**Background**

A specialist maker of survey aircraft sells through dealers to mapping and patrol crews. They work from farm tracks and clearings with no runway, and cover more ground than a multicopter can. They need an electric fixed-wing survey drone that takes off and lands vertically. Dealers assemble, demonstrate and repair it with hand tools.

**Goals**

- Carry a 2.5 kg payload, or a 350 g mapping camera: 64 x 80 x 89 mm deep, four M3 threads at 44 x 56 mm in its top, looking down. Swapping them must not upset the trim.
- Fly 150 km at 20 m/s with the camera, after two minutes of hover and with 20% of the charge left.
- Lift at least 1.4 times the laden weight.
- Pass no more than a fifth of the propellers' once-per-turn vibration to the camera in cruise.
- Wings and tail come off without tools. Nothing packed is longer than 1.45 m.
- Dealers can change any servo, motor or speed controller without cutting the structure.

**Constraints**

- 200 aircraft a year.
- 8.4 kg ready to fly with batteries and camera; span up to 2.5 m.
- 44.4 V nominal supply.
- 2.5 g in flight, laden.
- Touchdown at 1 m/s on short grass. Each foot that carries the weight takes 50 N sideways, any trailing one 25 N.
- Dry weather. Skins may reach 60 °C when parked in the sun.
- Two satellite antennas at least 300 mm apart, with a clear view of the sky.
- A short in a drive or the payload must not stop the flight controller.
- The maker assembles, wires and test-flies. Its suppliers machine, cast, mould, form, print, cut and bend metal, plastic, wood and rubber, and make circuit boards. None lays up composites, but stock tube, bar and sheet can be bought in most materials.

# The design

**What hover and cruise ask for**

My sum of the pieces comes to about 9.2 kg with the camera, so 9.2 − 0.35 + 2.5 = 11.35 kg laden, or 111 N. Each of four lift rotors then holds 28 N in hover.

Two 6S packs of 18 Ah in series give 44.4 × 18 = 800 Wh. A fifth stays as reserve, and two minutes of hover at an estimated 30 A take 44 Wh, which leaves 596 Wh. At 20 m/s, 150 km lasts 2.08 h, so 286 W may be drawn. With 17 W for electronics and a drive efficiency of 60%, drag may be 269 × 0.6 / 20 = 8.1 N. The airframe must reach a lift-to-drag ratio of 11.

**Separate propellers for lifting and pushing**

Tilting the front rotors would save a motor. But a 381 mm lift propeller with 140 mm of pitch advances only 0.14 × 8,400 / 60 = 19.6 m/s at its top speed, so it can hardly push at 20 m/s. A coarser one would waste power in hover, and the tilt joint would carry its rotor's whole lift. A tail-sitter turns the camera and needs a tall stance. I take four fixed lift rotors and one pusher with 203 mm of pitch, good for 27 m/s at 8,000 rpm.

The rotors sit 357 mm ahead of and behind the centre. The straight trailing edge lies at 148 mm and the blade radius is 190.5 mm, so the rear discs clear the wing by 18 mm in plan. Two rotors turn each way. Their senses are chosen so that the twist from a yaw command tilts the thrust towards the turn.

**Batteries forward, payload at the centre**

The packs lie with their middle 205 mm ahead of centre and balance the tail and pusher. The payload hangs 5 mm from the centre. Going from camera to full payload moves the balance by 2.15 × 5 / 11.35, about 1 mm.

**A wing that slides onto two tubes**

The span is 2,250 mm and the area about 0.45 m². With a lift coefficient of 1.4 the laden stall is √(2 × 111 / (1.225 × 0.45 × 1.4)) = 17 m/s. More chord would lower that but add drag.

A one-piece wing would break the packing limit. Each half slides onto carbon joiners of 16 x 13 and 10 x 8 mm. At 2.5 g a half carries 139 N about 0.46 m out, so the larger tube sees 64,000 × 8 / 1,815 = 282 MPa at the centre line, against roughly 600 MPa for tube with mostly lengthwise fibres, which the order must call for. A grooved pin and a sprung plate hold the wing on, and one combined plug carries power and signals. The tail panels use the same latch.

**Skins that grow in the sun**

Without lay-up, a large, thin, smooth skin means vacuum forming. At 200 a year, single-sided tools suit it. The fuselage is two ABS halves split down the middle, 1 mm thick. Each wing has an upper and a lower skin of 0.95 mm. Injection moulding would need very large tools for so thin a wall.

ABS expands more than the carbon and plywood inside it, so a wide panel would buckle. Spars of 3 mm and stringers of 1.5 mm plywood, bonded to both skins, leave no flat panel wider than 33 mm. Doubling that width would quarter the buckling stress. I estimate buckling at about 70 °C.

Frames, plain ribs and webs are laser-cut plywood that slots together and jigs itself. Smaller pieces with sockets, bosses or double curvature are sintered PA12: cones, hatches, wing stubs, pods, tail panels and control surfaces. They need no tools, but their hollows need ways out for powder.

**Booms that the thrust presses home**

A 25 x 23 mm carbon tube joins each pair of pods. It hangs under the wing, so lift seats it. Full thrust of 44 N on the front rotor alone bends the tube at the front screw with 44 × 336 / 435 = 34 MPa. It pulls at most 44 × 336 / 116 = 127 N on the rear M4 screw. The cuts for controllers and plug weaken the tube locally, so that load must be proved. An off-centre peg lets a boom fit only its own wing.

**Three points on the ground**

Two legs of 5 mm phenolic laminate stand under the booms, and a ventral fin is the third. With 50 N pulling a foot inboard, each leg screw takes 50 × 186.5 / 10.5 / 2 = 444 N. It therefore threads into an aluminium nut across the carbon tube, not into nylon. The leg sees about 34 MPa at its screw holes and roughly twice that at their edges; the laminate bears some 100. The fin's 8 x 36 mm tongue sees 25 × 181 / 384 = 12 MPa, of the 45 or so that sintered nylon bears when cool.

The same 50 N puts 50 × 199 / 14 / 2 = 355 N on each boom screw, as the pylon is only 28 mm wide. Those inserts do sit in nylon, so their hold must be proved at 60 °C.

**Torque for every axis**

- Lift rotors: I estimate 44 N at the peak torque of 0.95 N m. Laden hover then takes 0.95 × 28 / 44 = 0.60 N m, just over the 0.55 N m continuous rating. It must stay short: the time that the windings bear it has to be measured, and the flight controller set to end the hover within it. Two 5 x 11 x 5 mm bearings carry each shaft, with no gearbox.
- Pusher: 0.5 N m continuous at 8,000 rpm is 420 W at the shaft, against 8.1 × 20 = 162 W of thrust power.
- Ailerons: at full deflection and 20 m/s, about 0.5 × 245 × 0.0143 × 0.044 = 0.08 N m. The servo gives 0.3 N m through equal 16 mm arms.
- Ruddervators are smaller and use the same servo. All surfaces turn on 2 mm carbon rods in reamed bores.

**A soft mount that cannot drop the payload**

Four silicone dampers of 4 N/mm put the camera at about 32 Hz. The pusher turns at about 98 Hz or more in cruise, so roughly 1 / ((98/32)² − 1) = 0.12 gets through. The full payload sags 24.5 / 16 = 1.5 mm. Four posts through the aluminium payload plate keep it captive, and rubber pads catch it after 3 mm.

**Power split by consequence**

With every drive at its peak, 130 A flows for seconds, so the supply plugs are rated 70 A, 150 A peak. The power board has a fuse for each wing, the pusher and each regulator. The payload has its own 5 V regulator, and the flight controller has two independent inputs. A single regulator for the four servos would take every control surface with it if it failed, so two of 6 V and 10 A feed them through diodes. Either one carries the 4 × 2 = 8 A that they draw at most. Leads run inside wings and booms. Lift controllers sit in the underside of the pods' necks, with their fins in the rotor wash.

Motors, propellers, controllers, servos, avionics, carbon tubes and fasteners are bought.

**Building and opening it**

The plywood frame is slotted together and takes its avionics while open, then the shells close round it. Wings are built up on the lower skin. Booms are complete, but for their propellers, before they are screwed on. Batteries are plugged in last. The payload and the avionics stack come out through the belly, wing and tail servos through covers, and lift controllers on theirs.

**Check against the brief**

- Payload 2.5 kg: provided for, with at most 15 N at 2.5 g on each damper rated for 40 N. The bay is only 70 mm wide between the pads just under the plate.
- Camera: met. Its 64 mm pass between those pads, the plate has its holes at 44 x 56 mm, and some 95 mm of depth takes its 89 mm.
- Trim after a swap: met, about 1 mm, for a payload centred under its plate.
- 150 km: to be tested; needs a lift-to-drag ratio of 11.
- Lift: 4 × 44 / 111 = 1.59, to be tested.
- Vibration: 0.12 calculated, to be tested.
- Tool-free wings and tail: met. Booms need a key.
- Packed length: met, 1,293 mm for the fuselage.
- Repair access: screws and covers allow it; the plugs and slack in the leads are to be tested.
- Volume: 200 a year suits these processes.
- Mass 8.4 kg: missed by about 0.8 kg. Taking that from the 3.1 kg of packs would cost a quarter of the charge, so I ask the buyer: may it weigh 9.2 kg, or should it fly less far? Lighter packs would also move the balance aft by 0.8 × 205 / 8.4, about 20 mm, so the equipment would have to be set out afresh.
- Span: met, 2,250 mm.
- Supply 44.4 V: met.
- 2.5 g: joiners hold by calculation, at 282 of roughly 600 MPa; spar tubes, skins and bonds to be tested.
- Touchdown at 1 m/s: its load on legs and joiners has yet to be worked out, then to be tested, with the payload stops.
- Side loads: legs and tongue hold by calculation; their nylon seats, the boom inserts and the fin's thin walls to be tested.
- 60 °C: to be tested, with little margin.
- Antennas: spacing met, 353 mm, under caps on the spine. Servos and carbon rods in the tail panels hide some sky low behind the rear one, so reception is to be tested. The panels' thin nylon lets the signals through, as the caps do.
- Shorts: separate fuses and regulators provide for them; the dip in voltage until a fuse blows is to be tested.

One weak spot stays open. The pusher's tips pass 32 mm above the ground, which rules out long grass. I ask the buyer how tall the short grass may be: if it reaches the tips, legs and fin must grow.

Another could bring the aircraft down on someone. With the full payload, 20 m/s is only 1.18 times the stall speed, so the flight controller must be set to keep at least 1.3 × 17 = 22 m/s unless the crew picks its setting for the camera. That costs some range. The lift coefficient behind the 17 is a guess, so the laden stall must be measured at a safe height, and the limit then set to 1.3 times the result.

The model below doesn't have the lighter packs. The measured stall and the buyer's answers on mass and grass hold up its release.

design.py (build123d, millimetres) builds the pieces and their assembly, and ends with product, the parts list, where each made piece names the folder of its shop programs. Its other words: joins: how the copies of a body hold; cables: drawn only; order: each copy with the way it comes from, and how far; show: about six seconds of the product at work; carries: the load of its use; yearly: how many are made in a year; spec: the ratings, loads, sizes and flows of such a product; tools: tool points with their payload; balances: it walks, flies, swims or balances. Part 1 of 5:

FILE: design.py
"""VTOL fixed-wing survey drone: four lift rotors on two booms, a V-tail and a pusher.

x runs along the left wing, y toward the tail, z up; the origin lies on the floor under the middle of the rotors.
"""

import functools
import math

from build123d import *


UP = (Align.CENTER, Align.CENTER, Align.MIN)
GLUE, FORMED_GLUE = 0.1, 0.13  # bond lines; the second lies on the free side of a formed sheet
PARTING = 0.08  # a formed half ends so far from the middle of its seam
SEAM = 0.3  # play of what comes off or out
PLY = 3  # plywood of frames, ribs and spars
PRINT_WALL = 1.2  # sintered nylon mouldings
THIN_WALL = 0.9  # wing tips, tail panels and control surfaces
M2_CLEAR, M3_CLEAR, M4_CLEAR, M4_COARSE = 2.2, 3.4, 4.5, 4.8
M3_INSERT, M4_INSERT = (4, 4), (5.6, 8)  # heat-set inserts: hole, length

# Fuselage: y, half width, belly, spine
NOSE_Y, TAIL_END_Y = -408, 738
FUSELAGE = [(NOSE_Y, 0, 136, 136), (-390, 40, 109, 162), (-340, 65, 95, 194), (-240, 81, 83, 227), (-100, 86, 77, 246), (40, 85, 78, 249),
            (170, 77, 89, 239), (300, 62, 116, 230), (450, 44, 151, 224), (600, 27, 178, 223), (TAIL_END_Y, 20, 190, 230)]
FULLNESS, ROUND_FROM_Y = 2.4, 600  # the section is a superellipse that turns into a circle at the tail
NOSE_Z, PUSHER_Z = FUSELAGE[0][2], (FUSELAGE[-1][2] + FUSELAGE[-1][3]) / 2
SHELL_WALL, SHELL_Y, CONE_SPIGOT = 1, (-362, 505), 12  # formed halves between a nose cone and a tail cone
HATCH_Z, HATCH_SLOPE, HATCH_END_Y, CUT_RADIUS = 168, 0.22, -92, 10  # edge of the battery hatch
HATCH_GAP, HATCH_END_GAP, HATCH_TABS_Y, NAIL_NOTCH = 0.15, 0.4, (-260, -150), (-118, 12)  # the notch is on the right: y, diameter
HATCH_TAB, HATCH_TAB_LEAD = (14, 4, 9), (3, 7)  # length, thickness and reach of a tab; width and height of its lead-in
SEAM_STRAP = 16  # width of what laps the seam of the shells from inside
BELLY_CUT = [(-76, 90), (100, 93), (246, 117)]  # edge of the belly hatch as y, z
CAPS = {"front": (0, 33), "main": (113, 45), "tail": (466, 24)}  # antenna caps on the spine: y, diameter
CAP_HEIGHT, CAP_BRIM, CAP_DEPTH = 3, 3, 7
FIN = [(196, 520, 711, 16), (31, 655, 732, 9), (15, 672, 734, 8), (3, 692, 736, 7)]  # ventral fin: z, leading edge, trailing edge, thickness
FIN_DOWEL, FIN_DOWEL_DEPTH, FIN_DOWELS_Y = (5, 16), 11, (585, 680)
FIN_TONGUE, FIN_SOCKET_WALL, FIN_HEAD = (8, 36, 12), 3, 10  # the fin is the third leg: its tongue (thickness, length, height), the wall round it, the solid depth under it
FIN_WEB = 0.5  # a web joins both walls at this share of the chord
PITOT_D, PITOT_TIP_Y, PITOT_LENGTH = 6, -503, 120
BUSH_D, BUSH_LENGTH, BUSH_COLLAR = 9, 14, (11, 1.5)

# Wing, in its own frame: the straight trailing edge is y = 0 and the chord plane z = 0
WING_TE, INCIDENCE = (148, 200), 1.5
WING = Pos(0, *WING_TE) * Rot(-INCIDENCE, 0, 0)
ROOT_X, TIP_X, ROOT_CHORD, TIP_CHORD = 108, 1020, 244, 161
WING_FOIL = (0.12, 0.04, 1.15)  # NACA 4412: thickness, camber, half the trailing edge
SKIN = 0.95  # formed ABS
SKIN_LEAN = 3  # the lower skin is formed leaning about its nose, whose edge keeps that angle
NOSE_LAP = 12  # both skins are bonded to a strip that reaches so far behind the leading edge
ROOT_BLEND, ROOT_BLEND_SINK = 12, 2.2  # it runs out so far under the paint, which leaves the stub an edge blunt enough to be sintered
CURL_X, CURL_RADIUS = 1050, 88  # the tip turns up on this radius
WING_TIP = [(0, 158, 0, 1), (10, 155, 0, 2), (19, 147, 0, 4), (28, 134, 0, 6), (37, 115, 1, 7), (45, 92, 2, 6), (52, 66, 3, 4), (57, 42, 4, 2), (60, 20, 5, 0)]  # angle, leading and trailing edge ahead of y = 0, rise of the nose

# V-tail, in the frame of the left panel: x runs out along the panel
TAIL_Z, TAIL_ANGLE = 199, 31.5
TAIL = Pos(0, 0, TAIL_Z) * Rot(0, -TAIL_ANGLE, 0)
TAIL_LE, TAIL_TE = (516, 0.38), (705.5, 0.127)  # y at the centre line, sweep
TAIL_FOIL = (0.11, 0, 0.6)
TAIL_ROOT_X, TAIL_CURVE_X, TAIL_BLEND = 48.5, 268, 6
TAIL_TIP = [(285, 625), (300, 633), (312, 643), (322, 655), (329, 669), (334, 684), (337, 701), (338, 718)]  # x, leading edge

# Booms, in the frame of the left one: its axis is y
BOOM_X, BOOM_Z, ROTOR_Y = 360, 176, 357
BOOM = Pos(BOOM_X, 0, BOOM_Z)
BOOM_D, BOOM_BORE = 25, 23  # pylon and pods are sleeves on this tube, and end 1 proud of it
PYLON = [(-131, 27, 27.2), (-116, 28, 28.6), (-104, 28, 30.5), (-72, 28, 42.5), (-55, 28, 49.5), (96, 28, 49.5), (120, 28, 30.5), (131, 27, 27.2)]  # y, width, height
POD_RADIUS, POD_TOP, POD_BOTTOM, POD_BORE = 35.5, 16, -13, 55
POD_NECK = [(14, 56, 22), (30, 46, 26.6), (44, 35, 27.6), (58, 29, 27.6), (76, 27.6, 27.6), (94, 27.6, 27.6), (110, 27.6, 27.6), (118, 27, 27)]  # y, width, height
TUBE_END_Y, POD_KEY = 36, (6, 3, 7)  # where the tube ends in a pod, and the wedge that clocks it: both widths, length
POD_SHOULDER = 2  # over the motor plate
LEG_X, LEG_THICK, LEG_EDGE, LEG_TOP_Z = -16, 5, 1.5, 188
LEG_TOP, LEG_FOOT, FOOT_THICK, FOOT_WIDTH = (-118, -42), (-65, -24), 3, 8  # leading and trailing edge

# Rotors: name, place, sense seen from above (1 is anticlockwise), angle of the blades; two of each hand, as it must be to fly
# With these senses the twist that a yaw command puts into the wing tilts the thrust the way of the turn
ROTORS = [("front left", BOOM_X, -ROTOR_Y, -1, 41), ("front right", -BOOM_X, -ROTOR_Y, 1, -34), ("rear right", -BOOM_X, ROTOR_Y, -1, 20), ("rear left", BOOM_X, ROTOR_Y, 1, -25)]
MOTOR_Z, PUSHER_ANGLE = 173, 35
LIFT_MOTOR = dict(bell=52, height=24, base=40, stator=46, stack=10, seat=20, stud=(4, 6), mount=(25, 25))
PUSHER_MOTOR = dict(bell=42, height=32, base=38, stator=35, stack=15, seat=16, stud=(6, 20), mount=(25, 19))
LIFT_PROP = dict(diameter=381, pitch=140, hub=(22, 6), lift=5, chords=[(8, 15), (20, 17), (36, 26), (56, 30), (85, 30), (120, 25), (155, 19), (178, 13), (187, 9), (190.5, 4)])
PUSHER_PROP = dict(diameter=356, pitch=203, hub=(20, 10), lift=5, chords=[(7, 13), (20, 15), (38, 21), (60, 28), (85, 30), (115, 26), (145, 18), (166, 12), (175, 8), (178, 4)])

# Frame of the fuselage
INSIDE = SHELL_WALL + FORMED_GLUE
SIDE_X, SIDE_Y, SIDE_RAIL = 53, (-316, 274), 13  # inner face, ends, and the rail left above and below a bulkhead's ear
SIDE_WINDOWS = [((-288, -215), (122, 170)), ((-200, -100), (122, 192)), ((-72, 75), (110, 184)), ((104, 170), (118, 184)), ((184, 246), (138, 184))]
BULKHEAD_Y = {"nose": -302, "front": -86.5, "mid": 89.5, "rear": 260.5}
BULKHEAD_WINDOWS = {"nose": [((-38, -14), (126, 162)), ((14, 38), (126, 162))], "front": [((-41, 41), (116, 186))],
                    "mid": [((-41, 41), (98, 186)), ((-42, 42), (208, 231))], "rear": [((-40, 40), (132, 188)), ((-26, 26), (203, 220))]}
FORMER_Y, RING = 446.5, 11
WAYS = {"nose": (63, 148, 7), "front": (70, 165, 16), "mid": (70, 165, 16)}  # cable way between side frame and shell: x, z, diameter
TRAY_Z, TRAY_TABS, TAB = 108, (-205, -125), 24
DECK_Z, PAYLOAD_DECK_Y, PAYLOAD_TABS, AVIONICS_TABS = 199, -62, (-35, 46), (130, 205)
LUG, LUG_TENON, LUG_PITCH, LUG_REACH = (36, 26, 6), 20, 22, 19
LUG_Z = {"front": 87, "rear": 115}
SILL_Z, SILL, MAGNET, MAGNET_X = 232, (50, 14, 6), (6, 3), 16
HATCH_WALL, WINDOW = INSIDE, (54, 1.5)
LOUVRES = [(y, 44, 4) for y in (-52, -44, 150, 160, 170, 180, 190)]  # air for the bays: y, width, length

# Equipment
BATTERY, BATTERY_Y, STRAP, STRAP_Y = (50, 190, 76), -205, (20, 1.2), (-255, -165)
SOCKET, SOCKET_PITCH, SIGNAL_PITCH, CUP = (21, 10, 20), 11, 7.4, (5.5, 4)  # XT90
MAIN_SOCKET, MAIN_PITCH, SOCKET_X, SOCKET_Z = (30, 14, 20), 15, 24, 204  # AS150U, and its place in the front bulkhead
SOCKET_MOUTH, SOCKET_DEPTH, SOCKET_WALL = 8, 10, 1.2
PAYLOAD_Y, BUFFER, BUFFER_PITCH, PLATE = 5, (18, 15), (60, 100), 2
STOP_POST, STOP_PITCH, STOP_PAD, STOP_PLAY = (6, 30), (86, 80), (16, 8, 10), 2  # the plate lands on four rubber pads after 3 of travel, and meets their posts sideways
STOP_BAR_WAIST, PAYLOAD_WINDOW = 8, (76, 40)
PAYLOAD_PLATE, CAMERA, LENS, CAMERA_PITCH = (78, 118), (64, 80, 45), (50, 44), (44, 56)
STACK_Y, STACK_PITCH, DECK, BOARD_THICK = 170, (64, 84), (76, 96), 1.6
BOARD_WIDTH, BOARD_Y, BOARD_SOCKET_Y = 86, (-71, 48), -60  # the power board reaches out in front of the decks, where its sockets stand
BOARD_SOCKETS = {"battery": (0, MAIN_PITCH), "left wing": (29, SOCKET_PITCH), "right wing": (-29, SOCKET_PITCH)}  # x, pitch
POWER_PADS = {**{name: ((x + pitch / 2, BOARD_SOCKET_Y), (x - pitch / 2, BOARD_SOCKET_Y)) for name, (x, pitch) in BOARD_SOCKETS.items()},
              "pusher": ((-8, 40), (-21, 40)), "regulator": ((23, 41), (16, 41))}  # plus and minus on the power board
WIRE_HOLES = {"battery": 5.2, "left wing": 4.4, "right wing": 4.4, "pusher": 3, "regulator": 1.15}
SENSE_PLUG, REGULATOR_PLUGS = (29, 20), {"avionics": (38.5, 29), "backup": (-38.5, 29), "payload": (38.5, -14), "servo": (-26, 38)}
SPACER, LONG_STANDOFF, SHORT_STANDOFF, STUD = 30, 25, 10, 6
CONTROLLER, PAD = (44, 62, 18), 2
PUSHER_ESC, PUSHER_ESC_X, REGULATOR, REGULATOR_X, UNIT_PITCH = (34, 70, 14), -15, (24, 56, 11), 21, 44
SECOND_REGULATOR_X = -26  # under the upper deck, with its screws beside the flight controller
RADIO, RADIO_Y, AIRSPEED = (36, 56, 13), 196, (20, 24, 8)
RECEIVER, RECEIVER_AT = (16, 30, 7), (-3, 240)  # under the avionics deck
SMALL_REGULATOR, SMALL_REGULATORS_AT = (30, 24, 9), {"avionics": (28, 238), "backup": (-28, 238), "payload": (0, 73)}  # 5 V, under the decks
COMPASS, COMPASS_AT = (20, 12, 6), (400, 214)  # on the rear keel: y, z
SERVICE_SOCKET, SERVICE_AT, SERVICE_MOUTH, SERVICE_WAY = (20, 14, 12), (-22, 93), 8, (15, 9)  # on the mid bulkhead (x, z), over a way for a USB-C plug in the belly hatch
HELIX_LENGTH, STUB_ANTENNA = 28, (7, 18)
MOUNT_FLANGE, MOUNT_SPIGOT, MOUNT_SCREW_Z, MOUNT_SCREW_R, MOUNT_WAY = (40, 1), (33, 12), -8.5, 19.5, (7, 11.5)
MOUNT_BORE, MOUNT_WAY_ANGLES, MOUNT_THREAD = 9, (234, 54), (6, 7.5)  # tapped and drilled depth
MOUNT_TURN, MOUNT_SCREW, MOUNT_SCREW_FLANGE = 22, (3, 8), (6.9, 0.7)  # the motor's screws are turned out of the way of the four radial ones
MOTOR_PLATE, MOTOR_PLATE_FLAT, MOTOR_TURN, MOTOR_WINDOW = 47, 22, 45, (9, 14)  # the windows: diameter, radius of their circle
LIFT_ESC, LIFT_ESC_TOP, LIFT_ESC_FINS, LIFT_ESC_BEVEL = (17, 48, 11), -2, (11, 5), 2.5  # fins: width, height
LIFT_ESC_GRIPS, GRIP_LENGTH, LEAD_BAY, PHASE_Z = ((8, 3.6), (15, 6)), 3, 16, -5.6  # grommets of its phases and of its supply; the room behind it
ESC_COVER_Y, ESC_COVER_SEAT, ESC_COVER_WALL, ESC_COVER_ARC = (24, 111), 13.5, 1.8, 110  # ends; radius, thickness and angle of its shell
ESC_SCREW, ESC_SCREWS, ESC_BOSS, ESC_CAP = (2.2, 6.5), [(8.5, 30, -13), (-8.5, 30, -13), (0, 105, -17)], 7, (10, 1.2)  # the bosses' ends; the cover's caps on them
BEARING, MOTOR_FOOT, MOTOR_TUBE = (5, 11, 5), 4, 15  # 685 ZZ
PROP_SCREWS, PROP_CLAMP = 12, (20, 2)

# Inside of the wing (tubes: y, z, outside, bore, from x, to x)
CORE, CORE_END = SKIN + FORMED_GLUE, 0.97
BOOM_RIB, STOP_RIB, ROOT_RIB, HINGE_RIB, TIP_SPIGOT = 26, 27, 13, 8, 8
ROOT_POCKETS = [(-226, -187, 15), (-172, -149, 20)]  # in the root rib: from y, to y, height
RIB_X = {"inner": 235, "stop": 470, "outer": 580, "aileron": 770, "end": 940}
MAIN_SLEEVE = (-136, 8.3, 18, 16.1, ROOT_X, RIB_X["stop"] - PLY / 2 - GLUE)
REAR_SLEEVE = (-72, 7, 12, 10.1, ROOT_X, BOOM_X - 1)
SPAR_TUBE = (-110, 6.5, 12, 10, BOOM_X - 6, TIP_X + 2)
MAIN_JOINER, REAR_JOINER = (16, 13, 936), (10, 8, 717)  # outside, bore, length
SLEEVE_FLOAT = 0.8  # the rear sleeves lie in slots: the two mandrels of one bonding jig set the pitch of the sleeves in wings and fuselage
MAIN_SPAR_Y, REAR_SPAR_Y, LAP_Z = -121.5, -52.3, 5
# They leave no flat panel wider than 33, which bears the 8 MPa that carbon and plywood put into the ABS at 70 C
STRINGER, STRINGER_Y, REAR_LAP_Z = 1.5, {"nose": -182, "front": -152, "middle": -87, "rear": -27}, 3
STRINGER_FLANGE, STRINGER_POST, STRINGER_PITCH, STRINGER_FORK = 4.5, 9, 36, (56, 7)  # what its windows leave; the way for leads at the boom rib
PLUG_Y, PLUG_Z, PLUG_DEPTH, PLUG_GAP, HARNESS_D = -102, 9, 5, 8.1, 16
PLUG_FLANGE, PLUG_SCREWS, PLUG_BODY, PLUG_SHELL = (39.2, 12.5, 0.8), 33.3, (27.5, 10.7, 5), (24.6, 7.8, 6)  # D-sub shell A, 7W2 (MIL-DTL-24308 size 2)
PLUG_PLAY, PLUG_CUP, PLUG_CUP_X = 0.4, (5.5, 4), 8.2  # all round it in a sintered pocket; the solder cups of its power contacts
DROP_Y, DROP_Z = -91, -15  # the plug between wing and boom
PLUG_SCREW = (2.9, 9.5)
BOOM_SCREWS, BOOM_SCREW_SINK, BOOM_SCREW_SEAT = [(-169, 30), (-53, 20)], 3.5, 8.5  # y, length
BOOM_PILOT, PYLON_ROOMS, PYLON_ROOM = (11, 1.5), [(2, 41), (72, 86)], (22, 19)  # the hollows over the tube: y; width, height
PILOT_FLOAT, PILOT_LEAD_IN = 1.2, 0.4  # the front pilot places a boom; the rear one lies in a slot so much longer, and only aims it
BOOM_PEG, BOOM_PEG_AT = (5, 7), (8, -154)  # outboard of the screws, so that a boom fits its own wing only
LEG_SCREWS_Y, LEG_SCREW_Z, LEG_HEEL = (-104, -57), BOOM_Z, 18  # the leg's seat reaches so far under the screws
LEG_NUT, LEG_NUT_X, LEG_NUT_THREAD, LEG_NUT_EDGE = (8, 22.7), -10.9, (11, 14), 0.5  # across the tube; tapped and drilled depth

# Inside of the tail
TAIL_JOINER = (622, 0, 8, 6, 9, 131)
TAIL_PLUG_Y, TAIL_RIBS_X, TAIL_ROOT_WALL, TAIL_HOLLOW_TIP = 646, (90, 133, 193, 230, 268), 2.5, (314, 647)
TAIL_FRAME, TAIL_BOSS, TAIL_BORE_DEPTH = 2.5, 11, 42  # the bulkhead that joins the sockets of both joiners to the skin; a socket's outside and depth
TAIL_LEAD_WAY = (12.5, 192)  # each side of the fin's socket: x, z
TAIL_FRAME_WAYS = [(0, 212.5, 14, 6), *((side * TAIL_LEAD_WAY[0], TAIL_LEAD_WAY[1], 10, 7) for side in (1, -1))]  # for the pusher's phases and the servo leads: x, z, width, height
TAIL_PLUG, TAIL_NOSE, TAIL_PLUG_SINK = (11.9, 5.3, 9), (10.3, 3.7, 5), 0.3  # MR30: each half, the socket's nose, and how far both lie under the root faces
TAIL_POLE, TAIL_POLE_PITCH, TAIL_CUP, TAIL_PIN_IN = 2, 3.5, 3, 4  # its pins, the length of a solder cup, and how far a pin enters its socket

# Latches, in a frame on the pin's axis at the root face: x points outboard
LATCH_X, LATCH_PLATE, LATCH_HEIGHT, LATCH_STROKE, LATCH_PITCH = -8.5, (4, 20), (-4, 10.5), 1.5, 6
LATCH_PIN, LATCH_GROOVE, LATCH_NOSE, LATCH_SHANK, LATCH_HOLE = 5, 3, 15.5, 10, (5.4, 6)
LATCH_END_PLAY, WING_LATCH_BORE = 0.3, 5.6  # the joiners place a wing, and its pin only holds it on
TAIL_LATCH_BORE, TAIL_JOINER_BORE = 5.07, 8.03  # reamed in one jig, whose twin holds pin, joiner and plug while they are bonded into the panel
LATCH_SPRING, LATCH_SEAT, LATCH_NOTCH, DOWEL = (3.2, 0.4), -7.3, (4.6, 2.7), (2, 14)
WING_LATCH_Y, TAIL_LATCH_Y, LATCH_DEPTH = -173, 598, 9

# Control surfaces, in a frame on the hinge: x along it, y aft
AILERON = dict(x=856, length=325, chord=44, nose=6.2, drop=4.6, edge=WING_FOIL[2], travel=(-28, 22), shroud=4.6, play=1.5)
RUDDER = dict(x=178, length=220, chord=42, nose=5.1, drop=0, edge=TAIL_FOIL[2], travel=(-20, 28), shroud=3.6, play=0.5)
HINGE_ROD, AILERON_ROD, HINGE_END = (2, 249), (2, 394), 9  # carbon rods, and the length of the bearing in each end of a surface
HINGE_BORE, HINGE_WAY = 2.03, 2.3  # reamed to run, and as sintered
HINGE_LUG, HINGE_LUGS_X, HINGE_LUG_PLAY = (5.6, 3), (-4.5, 4.5), 0.25  # the middle hinge of an aileron, which also places it along the rod
ROD_RECESS_X, ROD_RECESS = 1070, 5  # under the tip, where a drop of glue holds the rod in its way; it is gripped there and twisted free to draw it
LINK, HORN, HORN_THICK, LINK_ROD = 42, 16, 3, (2, 28)
BALL, BALL_X, BALL_TOP, BALL_SCREW, EYE, EYE_SHANK = 4.8, 4.5, 2, (2, 12), (7.4, 2.6), (4.4, 14, 8.5)  # M2 ball link; its shank: diameter, reach, thread
SERVO_X, SERVO_Y, SERVO_THICK, SERVO_EAR = (-35, -4.5), (-7, 23), 10, 1.5
SERVO_SCREWS, CORE_PITCH = [(-20, -10.8), (-20, 26.8)], 1.3
COVER_X, COVER_Y, COVER_RADIUS, COVER_SEAT, COVER_SCREW = (-38, 6), (-15.5, 31.3), 4, -4.3, (2.2, 9.5)


def across(place, flat="x"):
    """The place of a left-hand copy on the right-hand side, for a piece that is symmetric or mirrored along its own axis `flat`."""
    plane = Plane(place)
    flip = lambda v, axis="": Vector(-v.X, v.Y, v.Z) * (-1 if axis == flat else 1)
    return Location(Plane(flip(plane.origin), flip(plane.x_dir, "x"), flip(plane.z_dir, "z")))


def both(place, flat="x"):
    return [place, across(place, flat)]


def other_hand(part):
    with BuildPart() as mirrored:
        add(part)
        mirror(about=Plane.YZ, mode=Mode.REPLACE)
    return mirrored.part


def block(x, y, z):
    """A box between the given pairs of coordinates."""
    return Solid.make_box(x[1] - x[0], y[1] - y[0], z[1] - z[0], Plane((x[0], y[0], z[0])))


def patch(u, v, radius=0):
    """A rectangle between the given pairs of coordinates, for a sketch."""
    face = Face.make_rect(abs(u[1] - u[0]), abs(v[1] - v[0])).moved(Pos(sum(u) / 2, sum(v) / 2))
    return face.fillet_2d(radius, face.vertices()) if radius else face


def about(middle, width):
    return middle - width / 2, middle + width / 2


def rod(d, start, way, length):
    return Solid.make_cylinder(d / 2, length, Plane(start, z_dir=way))


def mouth(d, at, way, depth=0.4):
    """The lead-in of a bore that starts at `at` and runs along `way`."""
    return Solid.make_cone(d / 2 + depth, d / 2 - 0.1, depth + 0.1, Plane(at, z_dir=way))


def curve(points, **more):
    return Edge.make_spline([Vector(p) for p in points], parameters=list(range(len(points) + bool(more.get("periodic")))), **more)


def closed(points):
    return Wire([curve(points), Edge.make_line(points[-1], points[0])])


@functools.cache
def fuselage_lines():
    return Edge.make_spline([Vector(row[1:]) for row in FUSELAGE], parameters=[math.sqrt(row[0] - NOSE_Y) for row in FUSELAGE]).geom_adaptor()


def fuselage_at(y, inset=0.0):
    """Half width, middle, half height and fullness of the section at y, `inset` under the paint."""
    at = lambda v: fuselage_lines().Value(math.sqrt(v - NOSE_Y)).Coord()
    half, low, high = [v + way * inset * math.hypot(1, (b - a) / 0.1) for v, a, b, way in zip(at(y), at(y - 0.05), at(y + 0.05), (-1, 1, -1))]
    t = min(max((y - ROUND_FROM_Y) / (TAIL_END_Y - ROUND_FROM_Y), 0), 1)
    return half, (low + high) / 2, (high - low) / 2, FULLNESS - (FULLNESS - 2) * t * t * (3 - 2 * t)


def fuselage_heights(x, y, inset=0.0):
    half, mid, tall, n = fuselage_at(y, inset)
    rise = tall * (1 - (abs(x) / half) ** n) ** (1 / n)
    return mid - rise, mid + rise


def fuselage_width(y, z, inset=0.0):
    half, mid, tall, n = fuselage_at(y, inset)
    return half * (1 - (abs(z - mid) / tall) ** n) ** (1 / n)


def oval(half, mid, tall, n, count=32):
    ways = [(math.sin(2 * math.pi * k / count), -math.cos(2 * math.pi * k / count)) for k in range(count)]
    return [(half * a * (r := (abs(a) ** n + abs(b) ** n) ** (-1 / n)), mid + tall * b * r) for a, b in ways]


def fuselage_points(y, inset=0.0):
    return [(x, y, z) for x, z in oval(*fuselage_at(y, inset))]


def fuselage_stations(y0, y1, count):
    a, b = math.sqrt(y0 - NOSE_Y), math.sqrt(y1 - NOSE_Y)
    return [NOSE_Y + (a + (b - a) * k / (count - 1)) ** 2 for k in range(count)]


@functools.cache
def fuselage_body(y0, y1, inset=0.0, count=12):
    return Solid.make_loft([Wire([curve(fuselage_points(y, inset), periodic=True)]) for y in fuselage_stations(y0, y1, count)])


def foil_point(share, side, chord, foil, inset=0.0):
    """A point of a NACA four-digit section as (distance behind the nose, height); side 1 is the upper face."""
    thick, camber, edge = foil

    def at(s):
        half = 5 * thick * (0.2969 * s ** 0.5 - 0.126 * s - 0.3516 * s ** 2 + 0.2843 * s ** 3 - 0.1036 * s ** 4)
        line = camber * (1 - ((s - 0.4) / (0.4 if s < 0.4 else 0.6)) ** 2)
        return s * chord, chord * line + side * (chord * half + edge * s)

    (y, z), (y2, z2) = at(share), at(share + 1e-7)
    step = math.hypot(y2 - y, z2 - z)
    return y + inset * side * (z2 - z) / step, z - inset * side * (y2 - y) / step


def foil_points(chord, foil, inset=0.0, end=1.0, count=14):
    """From the upper trailing edge round the nose to the lower one."""
    return [foil_point(end * (1 - math.cos(math.pi / 2 * k / count)), 1 if k >= 0 else -1, chord, foil, inset) for k in range(count, -count - 1, -1)]


def wing_chord(x):
    return ROOT_CHORD + (TIP_CHORD - ROOT_CHORD) * (x - ROOT_X) / (TIP_X - ROOT_X)


def wing_height(x, y, side, inset=0.0):
    return foil_point(1 + y / wing_chord(x), side, wing_chord(x), WING_FOIL, inset)[1]


def wing_camber(x, y):
    return (wing_height(x, y, 1) + wing_height(x, y, -1)) / 2


def wing_points(x, inset=0.0, end=1.0):
    return [(x, y - wing_chord(x), z) for y, z in foil_points(wing_chord(x), WING_FOIL, inset, end)]


@functools.cache
def wing_body(x0, x1, inset=0.0, end=1.0):
    return Solid.make_loft([closed(wing_points(x, inset, end)) for x in (x0, x1)], ruled=True)


def wing_tip_section(angle, front, back, rise, inset=0.0, end=1.0):
    turn, fade = math.radians(angle), 1 - (angle / WING_TIP[-1][0]) ** 2
    foil = (WING_FOIL[0], WING_FOIL[1] * fade, 0.6 + (WING_FOIL[2] - 0.6) * fade)
    return closed([(CURL_X + (CURL_RADIUS - z) * math.sin(turn), y - front, CURL_RADIUS - (CURL_RADIUS - z) * math.cos(turn) + rise * (1 - y / (front - back)))
                   for y, z in foil_points(front - back, foil, inset, end)])


def wing_tip_body(start, rows, inset=0.0, end=1.0):
    straight = [closed(wing_points(x, inset, end)) for x in (start, (start + CURL_X) / 2)]
    return Solid.make_loft(straight + [wing_tip_section(angle, front - inset * angle / 12, back, rise, inset * (1 + angle / 100), end) for angle, front, back, rise in rows])


def tail_edges(x):
    return TAIL_LE[0] + TAIL_LE[1] * x, TAIL_TE[0] + TAIL_TE[1] * x


def tail_section(x, front=None, inset=0.0, end=1.0):
    front = front or tail_edges(x)[0]
    return closed([(x, front + y, z) for y, z in foil_points(tail_edges(x)[1] - front, TAIL_FOIL, inset, end)])


def tail_height(x, y):
    front, back = tail_edges(x)
    return foil_point((y - front) / (back - front), 1, back - front, TAIL_FOIL)[1]


@functools.cache
def tail_body(x0, x1, inset=0.0, end=1.0):
    return Solid.make_loft([tail_section(x, None, inset, end) for x in (x0, x1)], ruled=True)


@functools.cache
def tail_panel_body(start):
    straight = [tail_section(TAIL_CURVE_X - back) for back in (32, 16, 0)]
    with BuildPart() as body:
        add(tail_body(start, TAIL_CURVE_X - 32))
        add(Solid.make_loft(straight + [tail_section(*row) for row in TAIL_TIP]))
    return body.part


def fin_body(rows, inset=0.0, end=1.0):
    section = lambda z, front, back, thick: closed([(x, front + y, z) for y, x in foil_points(back - front, (thick / (back - front), 0, 0.8), inset, end)])
    return Solid.make_loft([section(*row) for row in rows], ruled=True)


def pylon_body(rows):
    with BuildPart() as body:
        for y, width, height in rows:
            with BuildSketch(Plane.XZ.offset(-y)):
                with Locations((0, (height - width) / 2)):
                    SlotOverall(height, width, rotation=90)
        loft(ruled=True)
    return body.part


def pod_neck(rows):
    with BuildPart() as neck:
        for y, width, height in rows:
            with BuildSketch(Plane.XZ.offset(-y)):
                Ellipse(width / 2, height / 2 - 0.01, rotation=180)
        loft()
    return neck.part


def propeller(sizes, sense):
    """Two twisted blades along x on a round hub; sense 1 lifts toward +z when it turns anticlockwise."""
    sections = []
    for r, chord in sizes["chords"]:
        twist = min(math.atan(sizes["pitch"] / (2 * math.pi * r)), math.radians(4 + 0.4 * r) * sizes["pitch"] / 140)
        thick = max(0.08 + 0.2 * math.exp(-r / 20), 0.9 / chord)
        flat = [(0.42 * chord - u, v - 0.03 * chord) for u, v in foil_points(chord, (thick, 0.04, 0.2), count=7)]
        rise = sizes["hub"][1] / 2 + (sizes["lift"] - sizes["hub"][1] / 2) * min(r / 40, 1)
        sections.append(closed([(r, sense * (u * math.cos(twist) - v * math.sin(twist)), rise + u * math.sin(twist) + v * math.cos(twist)) for u, v in flat]))
    with BuildPart() as prop:
        Cylinder(sizes["hub"][0] / 2, sizes["hub"][1], align=UP)
        with PolarLocations(0, 2):
            add(Solid.make_loft(sections))
    return prop.part


# Frames and heights that follow from the sizes
RUDDER_SWEEP = math.atan(TAIL_TE[1])
AILERON_HINGE = Pos(AILERON["x"], -AILERON["chord"], AILERON["drop"])
RUDDER_HINGE = Pos(RUDDER["x"], tail_edges(RUDDER["x"])[1] - RUDDER["chord"] / math.cos(RUDDER_SWEEP), 0) * Rot(0, 0, math.degrees(RUDDER_SWEEP))
SERVO = Pos(0, -LINK, 0)
WING_LATCH = Pos(ROOT_X, WING_LATCH_Y - LATCH_PITCH, round(wing_height(ROOT_X + LATCH_X, WING_LATCH_Y, 1) - LATCH_DEPTH, 1))
TAIL_LATCH = Pos(TAIL_ROOT_X, TAIL_LATCH_Y - LATCH_PITCH, round(tail_height(TAIL_ROOT_X + LATCH_X, TAIL_LATCH_Y) - LATCH_DEPTH, 1))
WING_SOCKET = Location(Plane((ROOT_X - PLUG_DEPTH, PLUG_Y, PLUG_Z), (0, 1, 0), (1, 0, 0)))
WING_PLUG = WING_SOCKET * Pos(0, 0, PLUG_GAP) * Rot(180, 0, 0)
BOOM_PLUG = Pos(BOOM_X, DROP_Y, DROP_Z) * Rot(0, 0, 90)
TAIL_SOCKET = Location(Plane((TAIL_ROOT_X, TAIL_PLUG_Y, 0), (0, 1, 0), (1, 0, 0)))
FIN_DOWELS = [Pos(0, y, round(fuselage_heights(0, y)[0]) - FIN_DOWEL_DEPTH) for y in FIN_DOWELS_Y]
FIN_ROOT = Pos(0, TAIL_JOINER[0], round(fuselage_heights(0, TAIL_JOINER[0])[0]))
PUSHER = Location(Plane((0, TAIL_END_Y, PUSHER_Z), (1, 0, 0), (0, 1, 0)))
MOUNT = PUSHER * Rot(0, 0, MOUNT_TURN)
MOUNT_SCREWS = [Rot(0, 0, angle - MOUNT_TURN) * Pos(MOUNT_SCREW_R, 0, MOUNT_SCREW_Z) * Rot(0, 90, 0) for angle in range(45, 360, 90)]
TAIL_POLES = (-TAIL_POLE_PITCH, 0, TAIL_POLE_PITCH)
TAIL_PLUG_SEATS = (TAIL_NOSE[2] - TAIL_PLUG[2] - TAIL_PLUG_SINK, TAIL_PLUG[2] + TAIL_PLUG_SINK)  # in the cone and in the panel
HINGE_ROD_END = RUDDER["length"] / 2 + 9
HINGE_RIB_X = AILERON["x"] - AILERON["length"] / 2 - AILERON["play"] - HINGE_RIB / 2
CUT_OUT_X, CUT_OUT_Y = HINGE_RIB_X + HINGE_RIB / 2 - 0.8, -AILERON["chord"] - AILERON["shroud"]
SKIN_X = (ROOT_X + 0.15, TIP_X - 0.15)
NOSE_STRIPS = {"inner": (ROOT_X + ROOT_RIB, BOOM_X - BOOM_RIB / 2), "middle": (BOOM_X + BOOM_RIB / 2, HINGE_RIB_X - HINGE_RIB / 2), "outer": (HINGE_RIB_X + HINGE_RIB / 2, TIP_X - TIP_SPIGOT)}
INNER_BAY, OUTER_BAY = (ROOT_X + ROOT_RIB + GLUE, BOOM_X - BOOM_RIB / 2 - GLUE), (BOOM_X + BOOM_RIB / 2 + GLUE, TIP_X - TIP_SPIGOT - GLUE)
STRINGERS = {**{f"inner {name}": (y, *INNER_BAY) for name, y in STRINGER_Y.items()},  # y, from x, to x
             "outer nose": (STRINGER_Y["nose"], OUTER_BAY[0], RIB_X["outer"] - PLY / 2 - GLUE),
             "outer front": (STRINGER_Y["front"], OUTER_BAY[0], RIB_X["end"] - PLY / 2 - GLUE),
             "outer middle": (STRINGER_Y["middle"], OUTER_BAY[0], AILERON["x"] + COVER_X[0] - 2 * SEAM),
             "outer rear": (STRINGER_Y["rear"], OUTER_BAY[0], HINGE_RIB_X - HINGE_RIB / 2 - GLUE),
             "tip": (STRINGER_Y["middle"], AILERON["x"] + COVER_X[1] + 2 * SEAM, OUTER_BAY[1])}
BOOM_TUBE = 2 * (ROTOR_Y - TUBE_END_Y)
POD_ENDS = [Rot(0, 0, turn) * Pos(0, -ROTOR_Y, 0) for turn in (0, 180)]
BULKHEAD_FACES = {name: about(y, PLY) for name, y in BULKHEAD_Y.items()}
LUGS = [Pos(0, BULKHEAD_FACES["front"][1], LUG_Z["front"]), Pos(0, BULKHEAD_FACES["rear"][0], LUG_Z["rear"]) * Rot(0, 0, 180)]
LUG_SCREWS = [lug * Pos(side * LUG_PITCH / 2, LUG_REACH, 0) for lug in LUGS for side in (1, -1)]
MAGNETS = [(side * MAGNET_X, BULKHEAD_FACES["front"][0] - SILL[1] + 5) for side in (1, -1)]
WINDOW_Z = round(fuselage_heights(WINDOW[0] / 2, PAYLOAD_Y)[0] + 1.5, 1)
BUFFER_Z = DECK_Z - PLY - BUFFER[1]
CONTROLLER_DECK_Z = DECK_Z - PLY - SPACER - PLATE
BOARD_Z = CONTROLLER_DECK_Z - LONG_STANDOFF - BOARD_THICK
POWER_DECK_Z = BOARD_Z - SHORT_STANDOFF - PLATE
AIRSPEED_Z = NOSE_Z + 4
LIFT_ESC_Y = TUBE_END_Y - GLUE + SEAM + LIFT_ESC[1] / 2
UNIT_HOLES = [(0, side * UNIT_PITCH / 2) for side in (-1, 1)]


def corners(pitch, y=0):
    return [(a * pitch[0] / 2, y + b * pitch[1] / 2) for a in (1, -1) for b in (-1, 1)]


def cross(motor):
    a, b = motor["mount"]
    return [(a / 2, 0), (-a / 2, 0), (0, b / 2), (0, -b / 2)]


def spot(place, *point):
    return tuple(round(v, 3) for v in (place * Pos(*point)).position)


def heading(place, *way):
    return tuple(round(v, 5) for v in (place * Pos(*way)).position - place.position)


def seat_length(tube, play=2 * GLUE):
    return tube[2] + play + SLEEVE_FLOAT * (tube is REAR_SLEEVE)


def seat_outline(y, z, length, height):
    with BuildSketch() as seat:
        with Locations((y, z)):
            SlotOverall(length, height) if length > height else Circle(height / 2)
    return seat.sketch


def wing_ways():
    """The holes of the sleeves and of the harness through the fuselage: y, z, length, height."""
    ways = [(*sleeve[:2], seat_length(sleeve), sleeve[2] + 2 * GLUE) for sleeve in (MAIN_SLEEVE, REAR_SLEEVE)] + [(PLUG_Y, PLUG_Z, HARNESS_D, HARNESS_D)]
    return [(*spot(WING, 0, y, z)[1:], *sizes) for y, z, *sizes in ways]


def tube_seat(tube, play=2 * GLUE, before=1.0, after=GLUE):
    y, z, d, _, x0, x1 = tube
    with BuildPart() as seat:
        with BuildSketch(Plane.YZ.offset(x0 - before)):
            add(seat_outline(y, z, seat_length(tube, play), d + play))
        extrude(amount=x1 - x0 + before + after)
    return seat.part


def hatch_line(y):
    return HATCH_Z + HATCH_SLOPE * (y - SHELL_Y[0])


def spine_z(y):
    return fuselage_heights(0, y)[1]


def boom_screw_seat(y):
    return round(wing_height(BOOM_X, y, 1) - BOOM_SCREW_SINK, 1)


def boom_insert_z(y):
    return round(wing_height(BOOM_X, y, -1) - BOOM_PILOT[1], 1)


# Fuselage

def hatch_outline(gap=0.0, end_gap=None):
    front, back, rise = SHELL_Y[0] - 20, HATCH_END_Y - (end_gap or gap), gap * math.hypot(1, HATCH_SLOPE)
    with BuildSketch() as outline:
        Polygon((front, hatch_line(front) + rise), (back, hatch_line(back) + rise), (back, 270), (front, 270), align=None)
        fillet(outline.vertices().group_by(Axis.X)[-1].sort_by(Axis.Y)[0], CUT_RADIUS - gap)
    return outline.sketch


def belly_outline(gap=0.0):
    (y0, z0), (y1, z1), (y2, z2) = BELLY_CUT
    with BuildSketch() as outline:
        Polygon((y0 + gap, 55), (y2 - gap, 55), (y2 - gap, z2 - gap), (y1, z1 - gap), (y0 + gap, z0 - gap), align=None)
        fillet(outline.vertices().sort_by(Axis.Y)[2:], CUT_RADIUS - gap)
    return outline.sketch


def right_across(outline):
    with BuildPart() as prism:
        with BuildSketch(Plane.YZ):
            add(outline)
        extrude(amount=100, both=True)
    return prism.part


@functools.cache
def make_left_shell():
    with BuildPart() as shell:
        add(fuselage_body(*SHELL_Y, 0, 24))
        add(fuselage_body(SHELL_Y[0] - 1, SHELL_Y[1] + 1, SHELL_WALL, 24), mode=Mode.SUBTRACT)
        split(bisect_by=Plane.YZ.offset(PARTING))
        add([right_across(hatch_outline()), right_across(belly_outline())], mode=Mode.SUBTRACT)
        add([rod(d, (0, y, z), (1, 0, 0), 100) for y, z, d, _ in wing_ways()], mode=Mode.SUBTRACT)
        add([rod(d - 2 * CAP_BRIM, (0, y, spine_z(y) - 10), (0, 0, 1), 20) for y, d in CAPS.values()], mode=Mode.SUBTRACT)
    return shell.part


def make_right_shell():
    return other_hand(make_left_shell())


def spine_strap(y0, y1, cap_name=None):
    """Laps the seam of the spine from inside, and goes round a cap that lies on its way."""
    with BuildPart() as strap:
        with BuildSketch(Plane.XY.offset(DECK_Z)):
            add(patch(about(0, SEAM_STRAP), (y0, y1)))
            if cap_name:
                y, d = CAPS[cap_name]
                with Locations((0, y)):
                    Circle(d / 2 + CAP_BRIM)
                    Circle(d / 2 - CAP_BRIM + SEAM, mode=Mode.SUBTRACT)
        extrude(amount=60)
        add(fuselage_body(y0 - 1, y1 + 1, INSIDE, 8), mode=Mode.INTERSECT)
        add(fuselage_body(y0 - 2, y1 + 2, INSIDE + PRINT_WALL, 8), mode=Mode.SUBTRACT)
    return strap.part


def make_front_spine_strap():
    return spine_strap(BULKHEAD_FACES["front"][1] + SEAM, BULKHEAD_FACES["mid"][0] - SEAM, "front")


def make_rear_spine_strap():
    return spine_strap(CAPS["main"][0] + CAPS["main"][1] / 2 - CAP_BRIM + SEAM, BULKHEAD_FACES["rear"][0] - SEAM)


def make_nose_cone():
    """A tongue of its spigot laps the belly seam as far as the first bulkhead."""
    joint, reach = SHELL_Y[0] - 0.15, BULKHEAD_FACES["nose"][0] - SEAM
    with BuildPart() as spigot:
        add(fuselage_body(joint - 3, reach, INSIDE, 9))
        add(right_across(hatch_outline(-1)), mode=Mode.SUBTRACT)
        add([block(sorted((side * SEAM_STRAP / 2, side * 100)), (joint + CONE_SPIGOT, reach + 1), (0, 300)) for side in (1, -1)], mode=Mode.SUBTRACT)
    with BuildPart() as room:
        add(fuselage_body(NOSE_Y + 3, joint - 5, PRINT_WALL))
        add(rod(BUSH_D + 5, (0, NOSE_Y, NOSE_Z), (0, 1, 0), BUSH_LENGTH), mode=Mode.SUBTRACT)
    with BuildPart() as cone:
        add(fuselage_body(NOSE_Y + 0.1, joint))
        add(spigot.part)
        add(fuselage_body(joint - 7, reach + 1, INSIDE + PRINT_WALL, 10), mode=Mode.SUBTRACT)
        add(room.part, mode=Mode.SUBTRACT)
        add(rod(BUSH_COLLAR[0] + 0.4, (0, NOSE_Y - 1, NOSE_Z), (0, 1, 0), 2), mode=Mode.SUBTRACT)
        add(rod(BUSH_D + 2 * GLUE, (0, NOSE_Y, NOSE_Z), (0, 1, 0), BUSH_LENGTH + 1), mode=Mode.SUBTRACT)
    return cone.part


def latch_block():
    return block((LATCH_X - 9.5, 0), (-5.6, LATCH_PLATE[1] - 2.4), (LATCH_SEAT - 1.5, 15))


def latch_room(bore):
    """Guide of the latch plate, seat of its spring, and the bores of the pin and of the dowel that keeps the plate in."""
    with BuildPart() as room:
        add(block(about(LATCH_X, LATCH_PLATE[0] + 0.3), about(LATCH_PITCH, LATCH_PLATE[1] + 0.3), (LATCH_HEIGHT[0] - LATCH_STROKE - 0.2, 20)))
        add(rod(LATCH_SPRING[0] + 0.6, (LATCH_X, LATCH_PITCH, LATCH_SEAT), (0, 0, 1), 5))
        add(rod(bore, (1, 0, 0), (-1, 0, 0), LATCH_NOSE + 5))
        add(mouth(bore, (0, 0, 0), (-1, 0, 0)))
        add(rod(DOWEL[0] + GLUE, (1, 2 * LATCH_PITCH, 0), (-1, 0, 0), DOWEL[1] + 1.5))
    return room.part


def plug_room(depth):
    """For a 7W2 plug whose flange lies `depth` under the root face."""
    with BuildPart() as room:
        with BuildSketch():
            RectangleRounded(PLUG_FLANGE[0] + 3 * PLUG_PLAY, PLUG_FLANGE[1] + 2 * PLUG_PLAY, 1)
        extrude(amount=depth + 1)
        with BuildSketch():
            RectangleRounded(PLUG_BODY[0] + 2 * PLUG_PLAY, PLUG_BODY[1] + 2 * PLUG_PLAY, 2)
        extrude(amount=-PLUG_BODY[2] - PLUG_PLAY)
        with BuildSketch():  # narrower round the cups, which leaves the screws a full wall
            RectangleRounded(2 * PLUG_CUP_X + PLUG_CUP[0] + 2, PLUG_BODY[1], 2)
        extrude(amount=-12)
        add([rod(2.3, (side * PLUG_SCREWS / 2, 0, 0), (0, 0, -1), PLUG_SCREW[1] - 0.2) for side in (1, -1)])
    return room.part


def blended(hull, roots, radius):
    """A piece of the fuselage with the roots of wing or tail blended into it; their trailing edges stay sharp."""
    with BuildPart() as body:
        add(hull)
        add(roots)
        fillet(body.edges(Select.NEW).filter_by(lambda edge: edge.length > radius), radius)
    return body.part


@functools.cache
def make_left_stub():
    """The root of the wing, bonded to the fuselage: it carries the latch and the socket."""
    with BuildPart() as room:
        add(wing_body(40, ROOT_X - 2, PRINT_WALL, 0.93))
        add([tube_seat(sleeve, 3, 80) for sleeve in (MAIN_SLEEVE, REAR_SLEEVE)], mode=Mode.SUBTRACT)
        add(WING_LATCH * latch_block(), mode=Mode.SUBTRACT)
        add(block((ROOT_X - PLUG_DEPTH - PLUG_SCREW[1] - 1, ROOT_X), about(PLUG_Y, PLUG_FLANGE[0] + 4), about(PLUG_Z, PLUG_FLANGE[1] + 3.5)), mode=Mode.SUBTRACT)
    with BuildPart() as stub:
        add(blended(WING.inverse() * fuselage_body(-129, 179, ROOT_BLEND_SINK, 10), wing_body(50, ROOT_X), ROOT_BLEND))
        add(WING.inverse() * fuselage_body(-130, 180, -GLUE, 10), mode=Mode.SUBTRACT)
        add(room.part, mode=Mode.SUBTRACT)
        add([tube_seat(sleeve, 2 * GLUE, 80) for sleeve in (MAIN_SLEEVE, REAR_SLEEVE)], mode=Mode.SUBTRACT)
        add([mouth(seat_length(sleeve), (ROOT_X, *sleeve[:2]), (-1, 0, 0)) for sleeve in (MAIN_SLEEVE, REAR_SLEEVE)], mode=Mode.SUBTRACT)
        add([WING_LATCH * latch_room(WING_LATCH_BORE), WING_SOCKET * plug_room(PLUG_DEPTH)], mode=Mode.SUBTRACT)
    return stub.part


def make_right_stub():
    return other_hand(make_left_stub())


def tail_plug_boss(seat):
    return TAIL_SOCKET * block(about(0, TAIL_PLUG[0] + 3.4), about(0, TAIL_PLUG[1] + 3.4), sorted((0, seat + math.copysign(1.5, seat))))


def tail_plug_room(seat):
    """For one half of an MR30, which is bonded on its seat while a jig holds it in line with joiner and pin."""
    way = math.copysign(1, seat)
    with BuildPart() as room:
        add(block(about(0, TAIL_PLUG[0] + 2 * SEAM), about(0, TAIL_PLUG[1] + 2 * SEAM), sorted((-way, seat))))
        add(block(about(0, TAIL_NOSE[0]), about(0, TAIL_NOSE[1]), sorted((0, seat + way * TAIL_CUP))))
    return room.part


def fin_tongue(beside=0.0, beyond=0.0):
    """The fin's tongue, grown `beside` at its flanks and `beyond` at its ends and top."""
    thick, length, height = FIN_TONGUE
    return FIN_ROOT * block(about(0, thick + 2 * beside), about(0, length + 2 * beyond), (-FIN_HEAD, height + beyond))

def make_tail_cone():
    """With the roots of both tail panels and the fin's socket, whose moments meet in a bulkhead. Its spigot laps the seams of the shells as far as the former."""
    joint, end, reach = SHELL_Y[1] + 0.15, TAIL_END_Y - MOUNT_FLANGE[1], FORMER_Y + PLY / 2 + SEAM
    y, z, d, *_ = TAIL_JOINER
    floor, frame = TAIL_ROOT_X - TAIL_BORE_DEPTH, block((-60, 60), about(y, TAIL_FRAME), (-20, 260))
    socket = rod(TAIL_BOSS, (TAIL_ROOT_X, y, z), (-1, 0, 0), TAIL_BORE_DEPTH + 4)
    pair = lambda part: [TAIL * part, across(TAIL) * other_hand(part)]
    with BuildPart() as root_room:
        add(tail_body(14, TAIL_ROOT_X - PRINT_WALL, PRINT_WALL, 0.93))
        add([frame, socket, TAIL_LATCH * latch_block(), tail_plug_boss(TAIL_PLUG_SEATS[0])], mode=Mode.SUBTRACT)
    with BuildPart() as room:
        add(fuselage_body(joint + 5, end - MOUNT_SPIGOT[1] - 2, PRINT_WALL))
        add([frame, *pair(socket), fin_tongue(FIN_SOCKET_WALL, FIN_SOCKET_WALL)], mode=Mode.SUBTRACT)
        add([dowel * rod(2 * FIN_DOWEL[0], (0, 0, 0), (0, 0, 1), FIN_DOWEL[1]) for dowel in FIN_DOWELS], mode=Mode.SUBTRACT)
        with BuildSketch(Plane.XZ.offset(-y)):
            add([seat_outline(*way) for way in TAIL_FRAME_WAYS])
        extrude(amount=TAIL_FRAME, both=True)
    with BuildPart() as bores:
        add([rod(TAIL_JOINER_BORE, (floor, y, z), (1, 0, 0), TAIL_BORE_DEPTH + 1), mouth(TAIL_JOINER_BORE, (TAIL_ROOT_X, y, z), (-1, 0, 0))])
        add(Solid.make_cone(TAIL_JOINER_BORE / 2, 0, 0.3 * d, Plane((floor, y, z), z_dir=(-1, 0, 0))))  # the drill's point
        add([TAIL_LATCH * latch_room(TAIL_LATCH_BORE), TAIL_SOCKET * tail_plug_room(TAIL_PLUG_SEATS[0])])
    with BuildPart() as spigot:
        add(fuselage_body(reach, joint + 3, INSIDE, 6))
        add(rod(CAPS["tail"][1] - 2 * (CAP_BRIM - SEAM), (0, CAPS["tail"][0], TAIL_Z), (0, 0, 1), 40), mode=Mode.SUBTRACT)
    with BuildPart() as cone:
        add(blended(fuselage_body(joint, end), pair(tail_body(10, TAIL_ROOT_X)), TAIL_BLEND))
        add(spigot.part)
        add(fuselage_body(reach - 1, joint + 7, INSIDE + PRINT_WALL, 7), mode=Mode.SUBTRACT)
        add(room.part, mode=Mode.SUBTRACT)
        add(pair(root_room.part), mode=Mode.SUBTRACT)
        add([dowel * rod(FIN_DOWEL[0] + 2 * GLUE, (0, 0, 0), (0, 0, 1), FIN_DOWEL[1] + 1) for dowel in FIN_DOWELS], mode=Mode.SUBTRACT)
        add(fin_tongue(GLUE, 2 * SEAM), mode=Mode.SUBTRACT)
        add(pair(bores.part), mode=Mode.SUBTRACT)
        add(PUSHER * rod(MOUNT_SPIGOT[0] + 2 * GLUE, (0, 0, 0), (0, 0, -1), MOUNT_SPIGOT[1] + 4), mode=Mode.SUBTRACT)
        add(PUSHER * mouth(MOUNT_SPIGOT[0] + 2 * GLUE, (0, 0, -MOUNT_FLANGE[1]), (0, 0, -1)), mode=Mode.SUBTRACT)
        for screw in MOUNT_SCREWS:
            add(MOUNT * screw * rod(MOUNT_SCREW_FLANGE[0] + 0.6, (0, 0, 0), (0, 0, 1), 3), mode=Mode.SUBTRACT)
            add(MOUNT * screw * rod(M3_CLEAR, (0, 0, 1), (0, 0, -1), 5), mode=Mode.SUBTRACT)
    return cone.part


def make_fin():
    """Hollow; it beds on the tail cone, where two dowels place it. Its tongue is bonded into the cone's bulkhead and takes a sideways landing."""
    with BuildPart() as room:
        add(fin_body([(FIN[0][0] - 1, FIN[0][1] + 2, *FIN[0][2:]), (FIN[1][0], FIN[1][1] + 2, *FIN[1][2:])], PRINT_WALL, 0.82))
        add([dowel * block((-10, 10), about(0, 2 * FIN_DOWEL[0]), (-2, 40)) for dowel in FIN_DOWELS], mode=Mode.SUBTRACT)
        add(fin_tongue(FIN[0][3] / 2, FIN_SOCKET_WALL), mode=Mode.SUBTRACT)
        with BuildSketch(Plane.YZ):
            with BuildLine():
                Line(*[(front + FIN_WEB * (back - front), z - 1) for z, front, back, _ in FIN[:2]])
            trace(line_width=PRINT_WALL)
        extrude(amount=FIN[0][3], both=True, mode=Mode.SUBTRACT)
    with BuildPart() as tongue:
        add(fin_tongue())
        chamfer(tongue.edges().group_by(Axis.Z)[-1], 1)
    with BuildPart() as fin:
        add(fin_body(FIN))
        add(room.part, mode=Mode.SUBTRACT)
        add(fuselage_body(SHELL_Y[1], TAIL_END_Y - 1, -GLUE), mode=Mode.SUBTRACT)
        add(tongue.part)
        add([dowel * rod(FIN_DOWEL[0] + GLUE, (0, 0, 0), (0, 0, 1), FIN_DOWEL[1]) for dowel in FIN_DOWELS], mode=Mode.SUBTRACT)
    return fin.part


def make_battery_hatch():
    """It rests on the edge of the shells, where four tapered tabs centre it. A tongue under the nose cone holds its front, two magnets its rear."""
    under = lambda y, inset: (SHELL_Y[0] + y, fuselage_heights(10, SHELL_Y[0] + y, inset)[1])
    with BuildPart() as tabs:
        (length, thick, reach), (lead_in, rise) = HATCH_TAB, HATCH_TAB_LEAD
        for y in HATCH_TABS_Y:
            x, z = min(fuselage_width(end, hatch_line(end), SHELL_WALL + SEAM) for end in about(y, length)), hatch_line(y)
            with BuildSketch(Plane.XZ.offset(-y)):
                Polygon((x - thick, z - reach), (x - lead_in, z - reach), (x, z - reach + rise), (x, z + 14), (x - thick, z + 14), align=None)
                mirror(about=Plane.YZ)
            extrude(amount=length / 2, both=True)
        add(fuselage_body(SHELL_Y[0], HATCH_END_Y, PRINT_WALL / 2), mode=Mode.INTERSECT)
    with BuildPart() as hatch:
        add(fuselage_body(SHELL_Y[0] + 0.1, HATCH_END_Y + 8))
        add(fuselage_body(SHELL_Y[0] - 1, HATCH_END_Y + 9, PRINT_WALL), mode=Mode.SUBTRACT)
        add(right_across(hatch_outline(HATCH_GAP, HATCH_END_GAP)), mode=Mode.INTERSECT)
        add(tabs.part)
        add(rod(NAIL_NOTCH[1], (0, NAIL_NOTCH[0], hatch_line(NAIL_NOTCH[0]) - NAIL_NOTCH[1] / 4), (-1, 0, 0), 100), mode=Mode.SUBTRACT)
        with BuildSketch(Plane.YZ):
            Polygon(under(-5, 2.8), under(-5, 4.4), under(4, 5), under(14, 2.4), under(14, 0.6), under(2, 0.6), under(2, 2.8), align=None)
        extrude(amount=10, both=True)
        for x, y in MAGNETS:
            add(rod(MAGNET[0] + 2.6, (x, y, SILL_Z), (0, 0, 1), fuselage_heights(x, y)[1] - SILL_Z - 0.7))
            add(rod(MAGNET[0] + GLUE, (x, y, SILL_Z), (0, 0, 1), MAGNET[1]), mode=Mode.SUBTRACT)
    return hatch.part


def make_belly_hatch():
    ends = (BELLY_CUT[0][0] - 6, BELLY_CUT[-1][0] + 6)
    with BuildPart() as bosses:
        add([screw * rod(9.4, (0, 0, 0), (0, 0, -1), 20) for screw in LUG_SCREWS])
        add(rod(WINDOW[0] + 3, (0, PAYLOAD_Y, WINDOW_Z + WINDOW[1]), (0, 0, -1), 20))
        add(fuselage_body(*ends, HATCH_WALL / 2), mode=Mode.INTERSECT)
    with BuildPart() as hatch:
        add(fuselage_body(*ends))
        add(fuselage_body(ends[0] - 1, ends[1] + 1, HATCH_WALL), mode=Mode.SUBTRACT)
        add(right_across(belly_outline(SEAM)), mode=Mode.INTERSECT)
        add(bosses.part)
        add([screw * rod(M3_CLEAR, (0, 0, 1), (0, 0, -1), 6) for screw in LUG_SCREWS], mode=Mode.SUBTRACT)
        add([screw * rod(6.6, (0, 0, -4), (0, 0, -1), 20) for screw in LUG_SCREWS], mode=Mode.SUBTRACT)
        add(rod(WINDOW[0] + 2 * GLUE, (0, PAYLOAD_Y, WINDOW_Z), (0, 0, 1), 5), mode=Mode.SUBTRACT)
        add(rod(WINDOW[0] - 4, (0, PAYLOAD_Y, WINDOW_Z), (0, 0, -1), 20), mode=Mode.SUBTRACT)
        with BuildSketch(Plane.XY.offset(60)):
            for y, width, length in LOUVRES:
                with Locations((0, y)):
                    SlotOverall(width, length)
            with Locations((SERVICE_AT[0], BULKHEAD_FACES["mid"][0] - SERVICE_MOUTH)):
                RectangleRounded(*SERVICE_WAY, 3)
        extrude(amount=50, mode=Mode.SUBTRACT)
    return hatch.part


def cap_pocket(name):
    return CAPS[name][1] - 2 * (CAP_BRIM + GLUE + PRINT_WALL)


def cap(name):
    y, d = CAPS[name]
    slope = math.degrees(math.atan((spine_z(y + 1) - spine_z(y - 1)) / 2))
    with BuildPart() as disc:
        with Locations((0, 0, -6)):
            Cylinder(d / 2, 6 + CAP_HEIGHT, align=UP)
        fillet(disc.edges().sort_by(Axis.Z)[-1], CAP_HEIGHT / 2)
    with BuildPart() as cover:
        add(Rot(slope, 0, 0) * disc.part)
        add(Pos(0, -y, -spine_z(y)) * fuselage_body(y - 35, y + 35, -GLUE, 6), mode=Mode.SUBTRACT)
        add(rod(d - 2 * (CAP_BRIM + GLUE), (0, 0, -CAP_DEPTH), (0, 0, 1), CAP_DEPTH + 1))
        add([rod(cap_pocket(name), (0, 0, -CAP_DEPTH), (0, 0, 1), CAP_DEPTH), mouth(cap_pocket(name), (0, 0, -CAP_DEPTH), (0, 0, 1), 0.3)], mode=Mode.SUBTRACT)
    return cover.part


def make_front_cap():
    return cap("front")


def make_main_cap():
    return cap("main")


def make_tail_cap():
    return cap("tail")


def ear_heights(name):
    low, high = fuselage_heights(SIDE_X + PLY, BULKHEAD_Y[name], INSIDE)
    return round(low + SIDE_RAIL), round(min(high, hatch_line(BULKHEAD_Y[name])) - SIDE_RAIL)


def make_side_frame():
    stations = fuselage_stations(*SIDE_Y, 14)
    heights = [fuselage_heights(SIDE_X + PLY, y, INSIDE) for y in stations]
    with BuildPart() as frame:
        with BuildSketch(Plane.YZ):
            with BuildLine():
                low = Spline([(y, z[0]) for y, z in zip(stations, heights)])
                high = Spline([(y, z[1]) for y, z in zip(stations, heights)])
                Line(low @ 0, high @ 0)
                Line(low @ 1, high @ 1)
            make_face()
            add(hatch_outline(-2), mode=Mode.SUBTRACT)
            add([patch(*window, 10) for window in SIDE_WINDOWS], mode=Mode.SUBTRACT)
            for name, y in BULKHEAD_Y.items():
                add(patch(about(y, PLY + 2 * GLUE), (ear_heights(name)[0] - GLUE, ear_heights(name)[1] + GLUE)), mode=Mode.SUBTRACT)
            for top, tabs in ((TRAY_Z, TRAY_TABS), (DECK_Z, PAYLOAD_TABS + AVIONICS_TABS)):
                add([patch(about(y, TAB + 2 * GLUE), about(top - PLY / 2, PLY + 2 * GLUE)) for y in tabs], mode=Mode.SUBTRACT)
            add([seat_outline(*way) for way in wing_ways()], mode=Mode.SUBTRACT)
        extrude(amount=PLY / 2, both=True)
    return frame.part


def frame_outline(y, inset=INSIDE):
    """The largest plywood section that fits the fuselage at y."""
    faces = [fuselage_at(face, inset) for face in about(y, PLY)]
    low, high = max(f[1] - f[2] for f in faces), min(f[1] + f[2] for f in faces)
    return Face(Wire([curve(oval(min(f[0] for f in faces), (low + high) / 2, (high - low) / 2, FULLNESS), periodic=True)]))
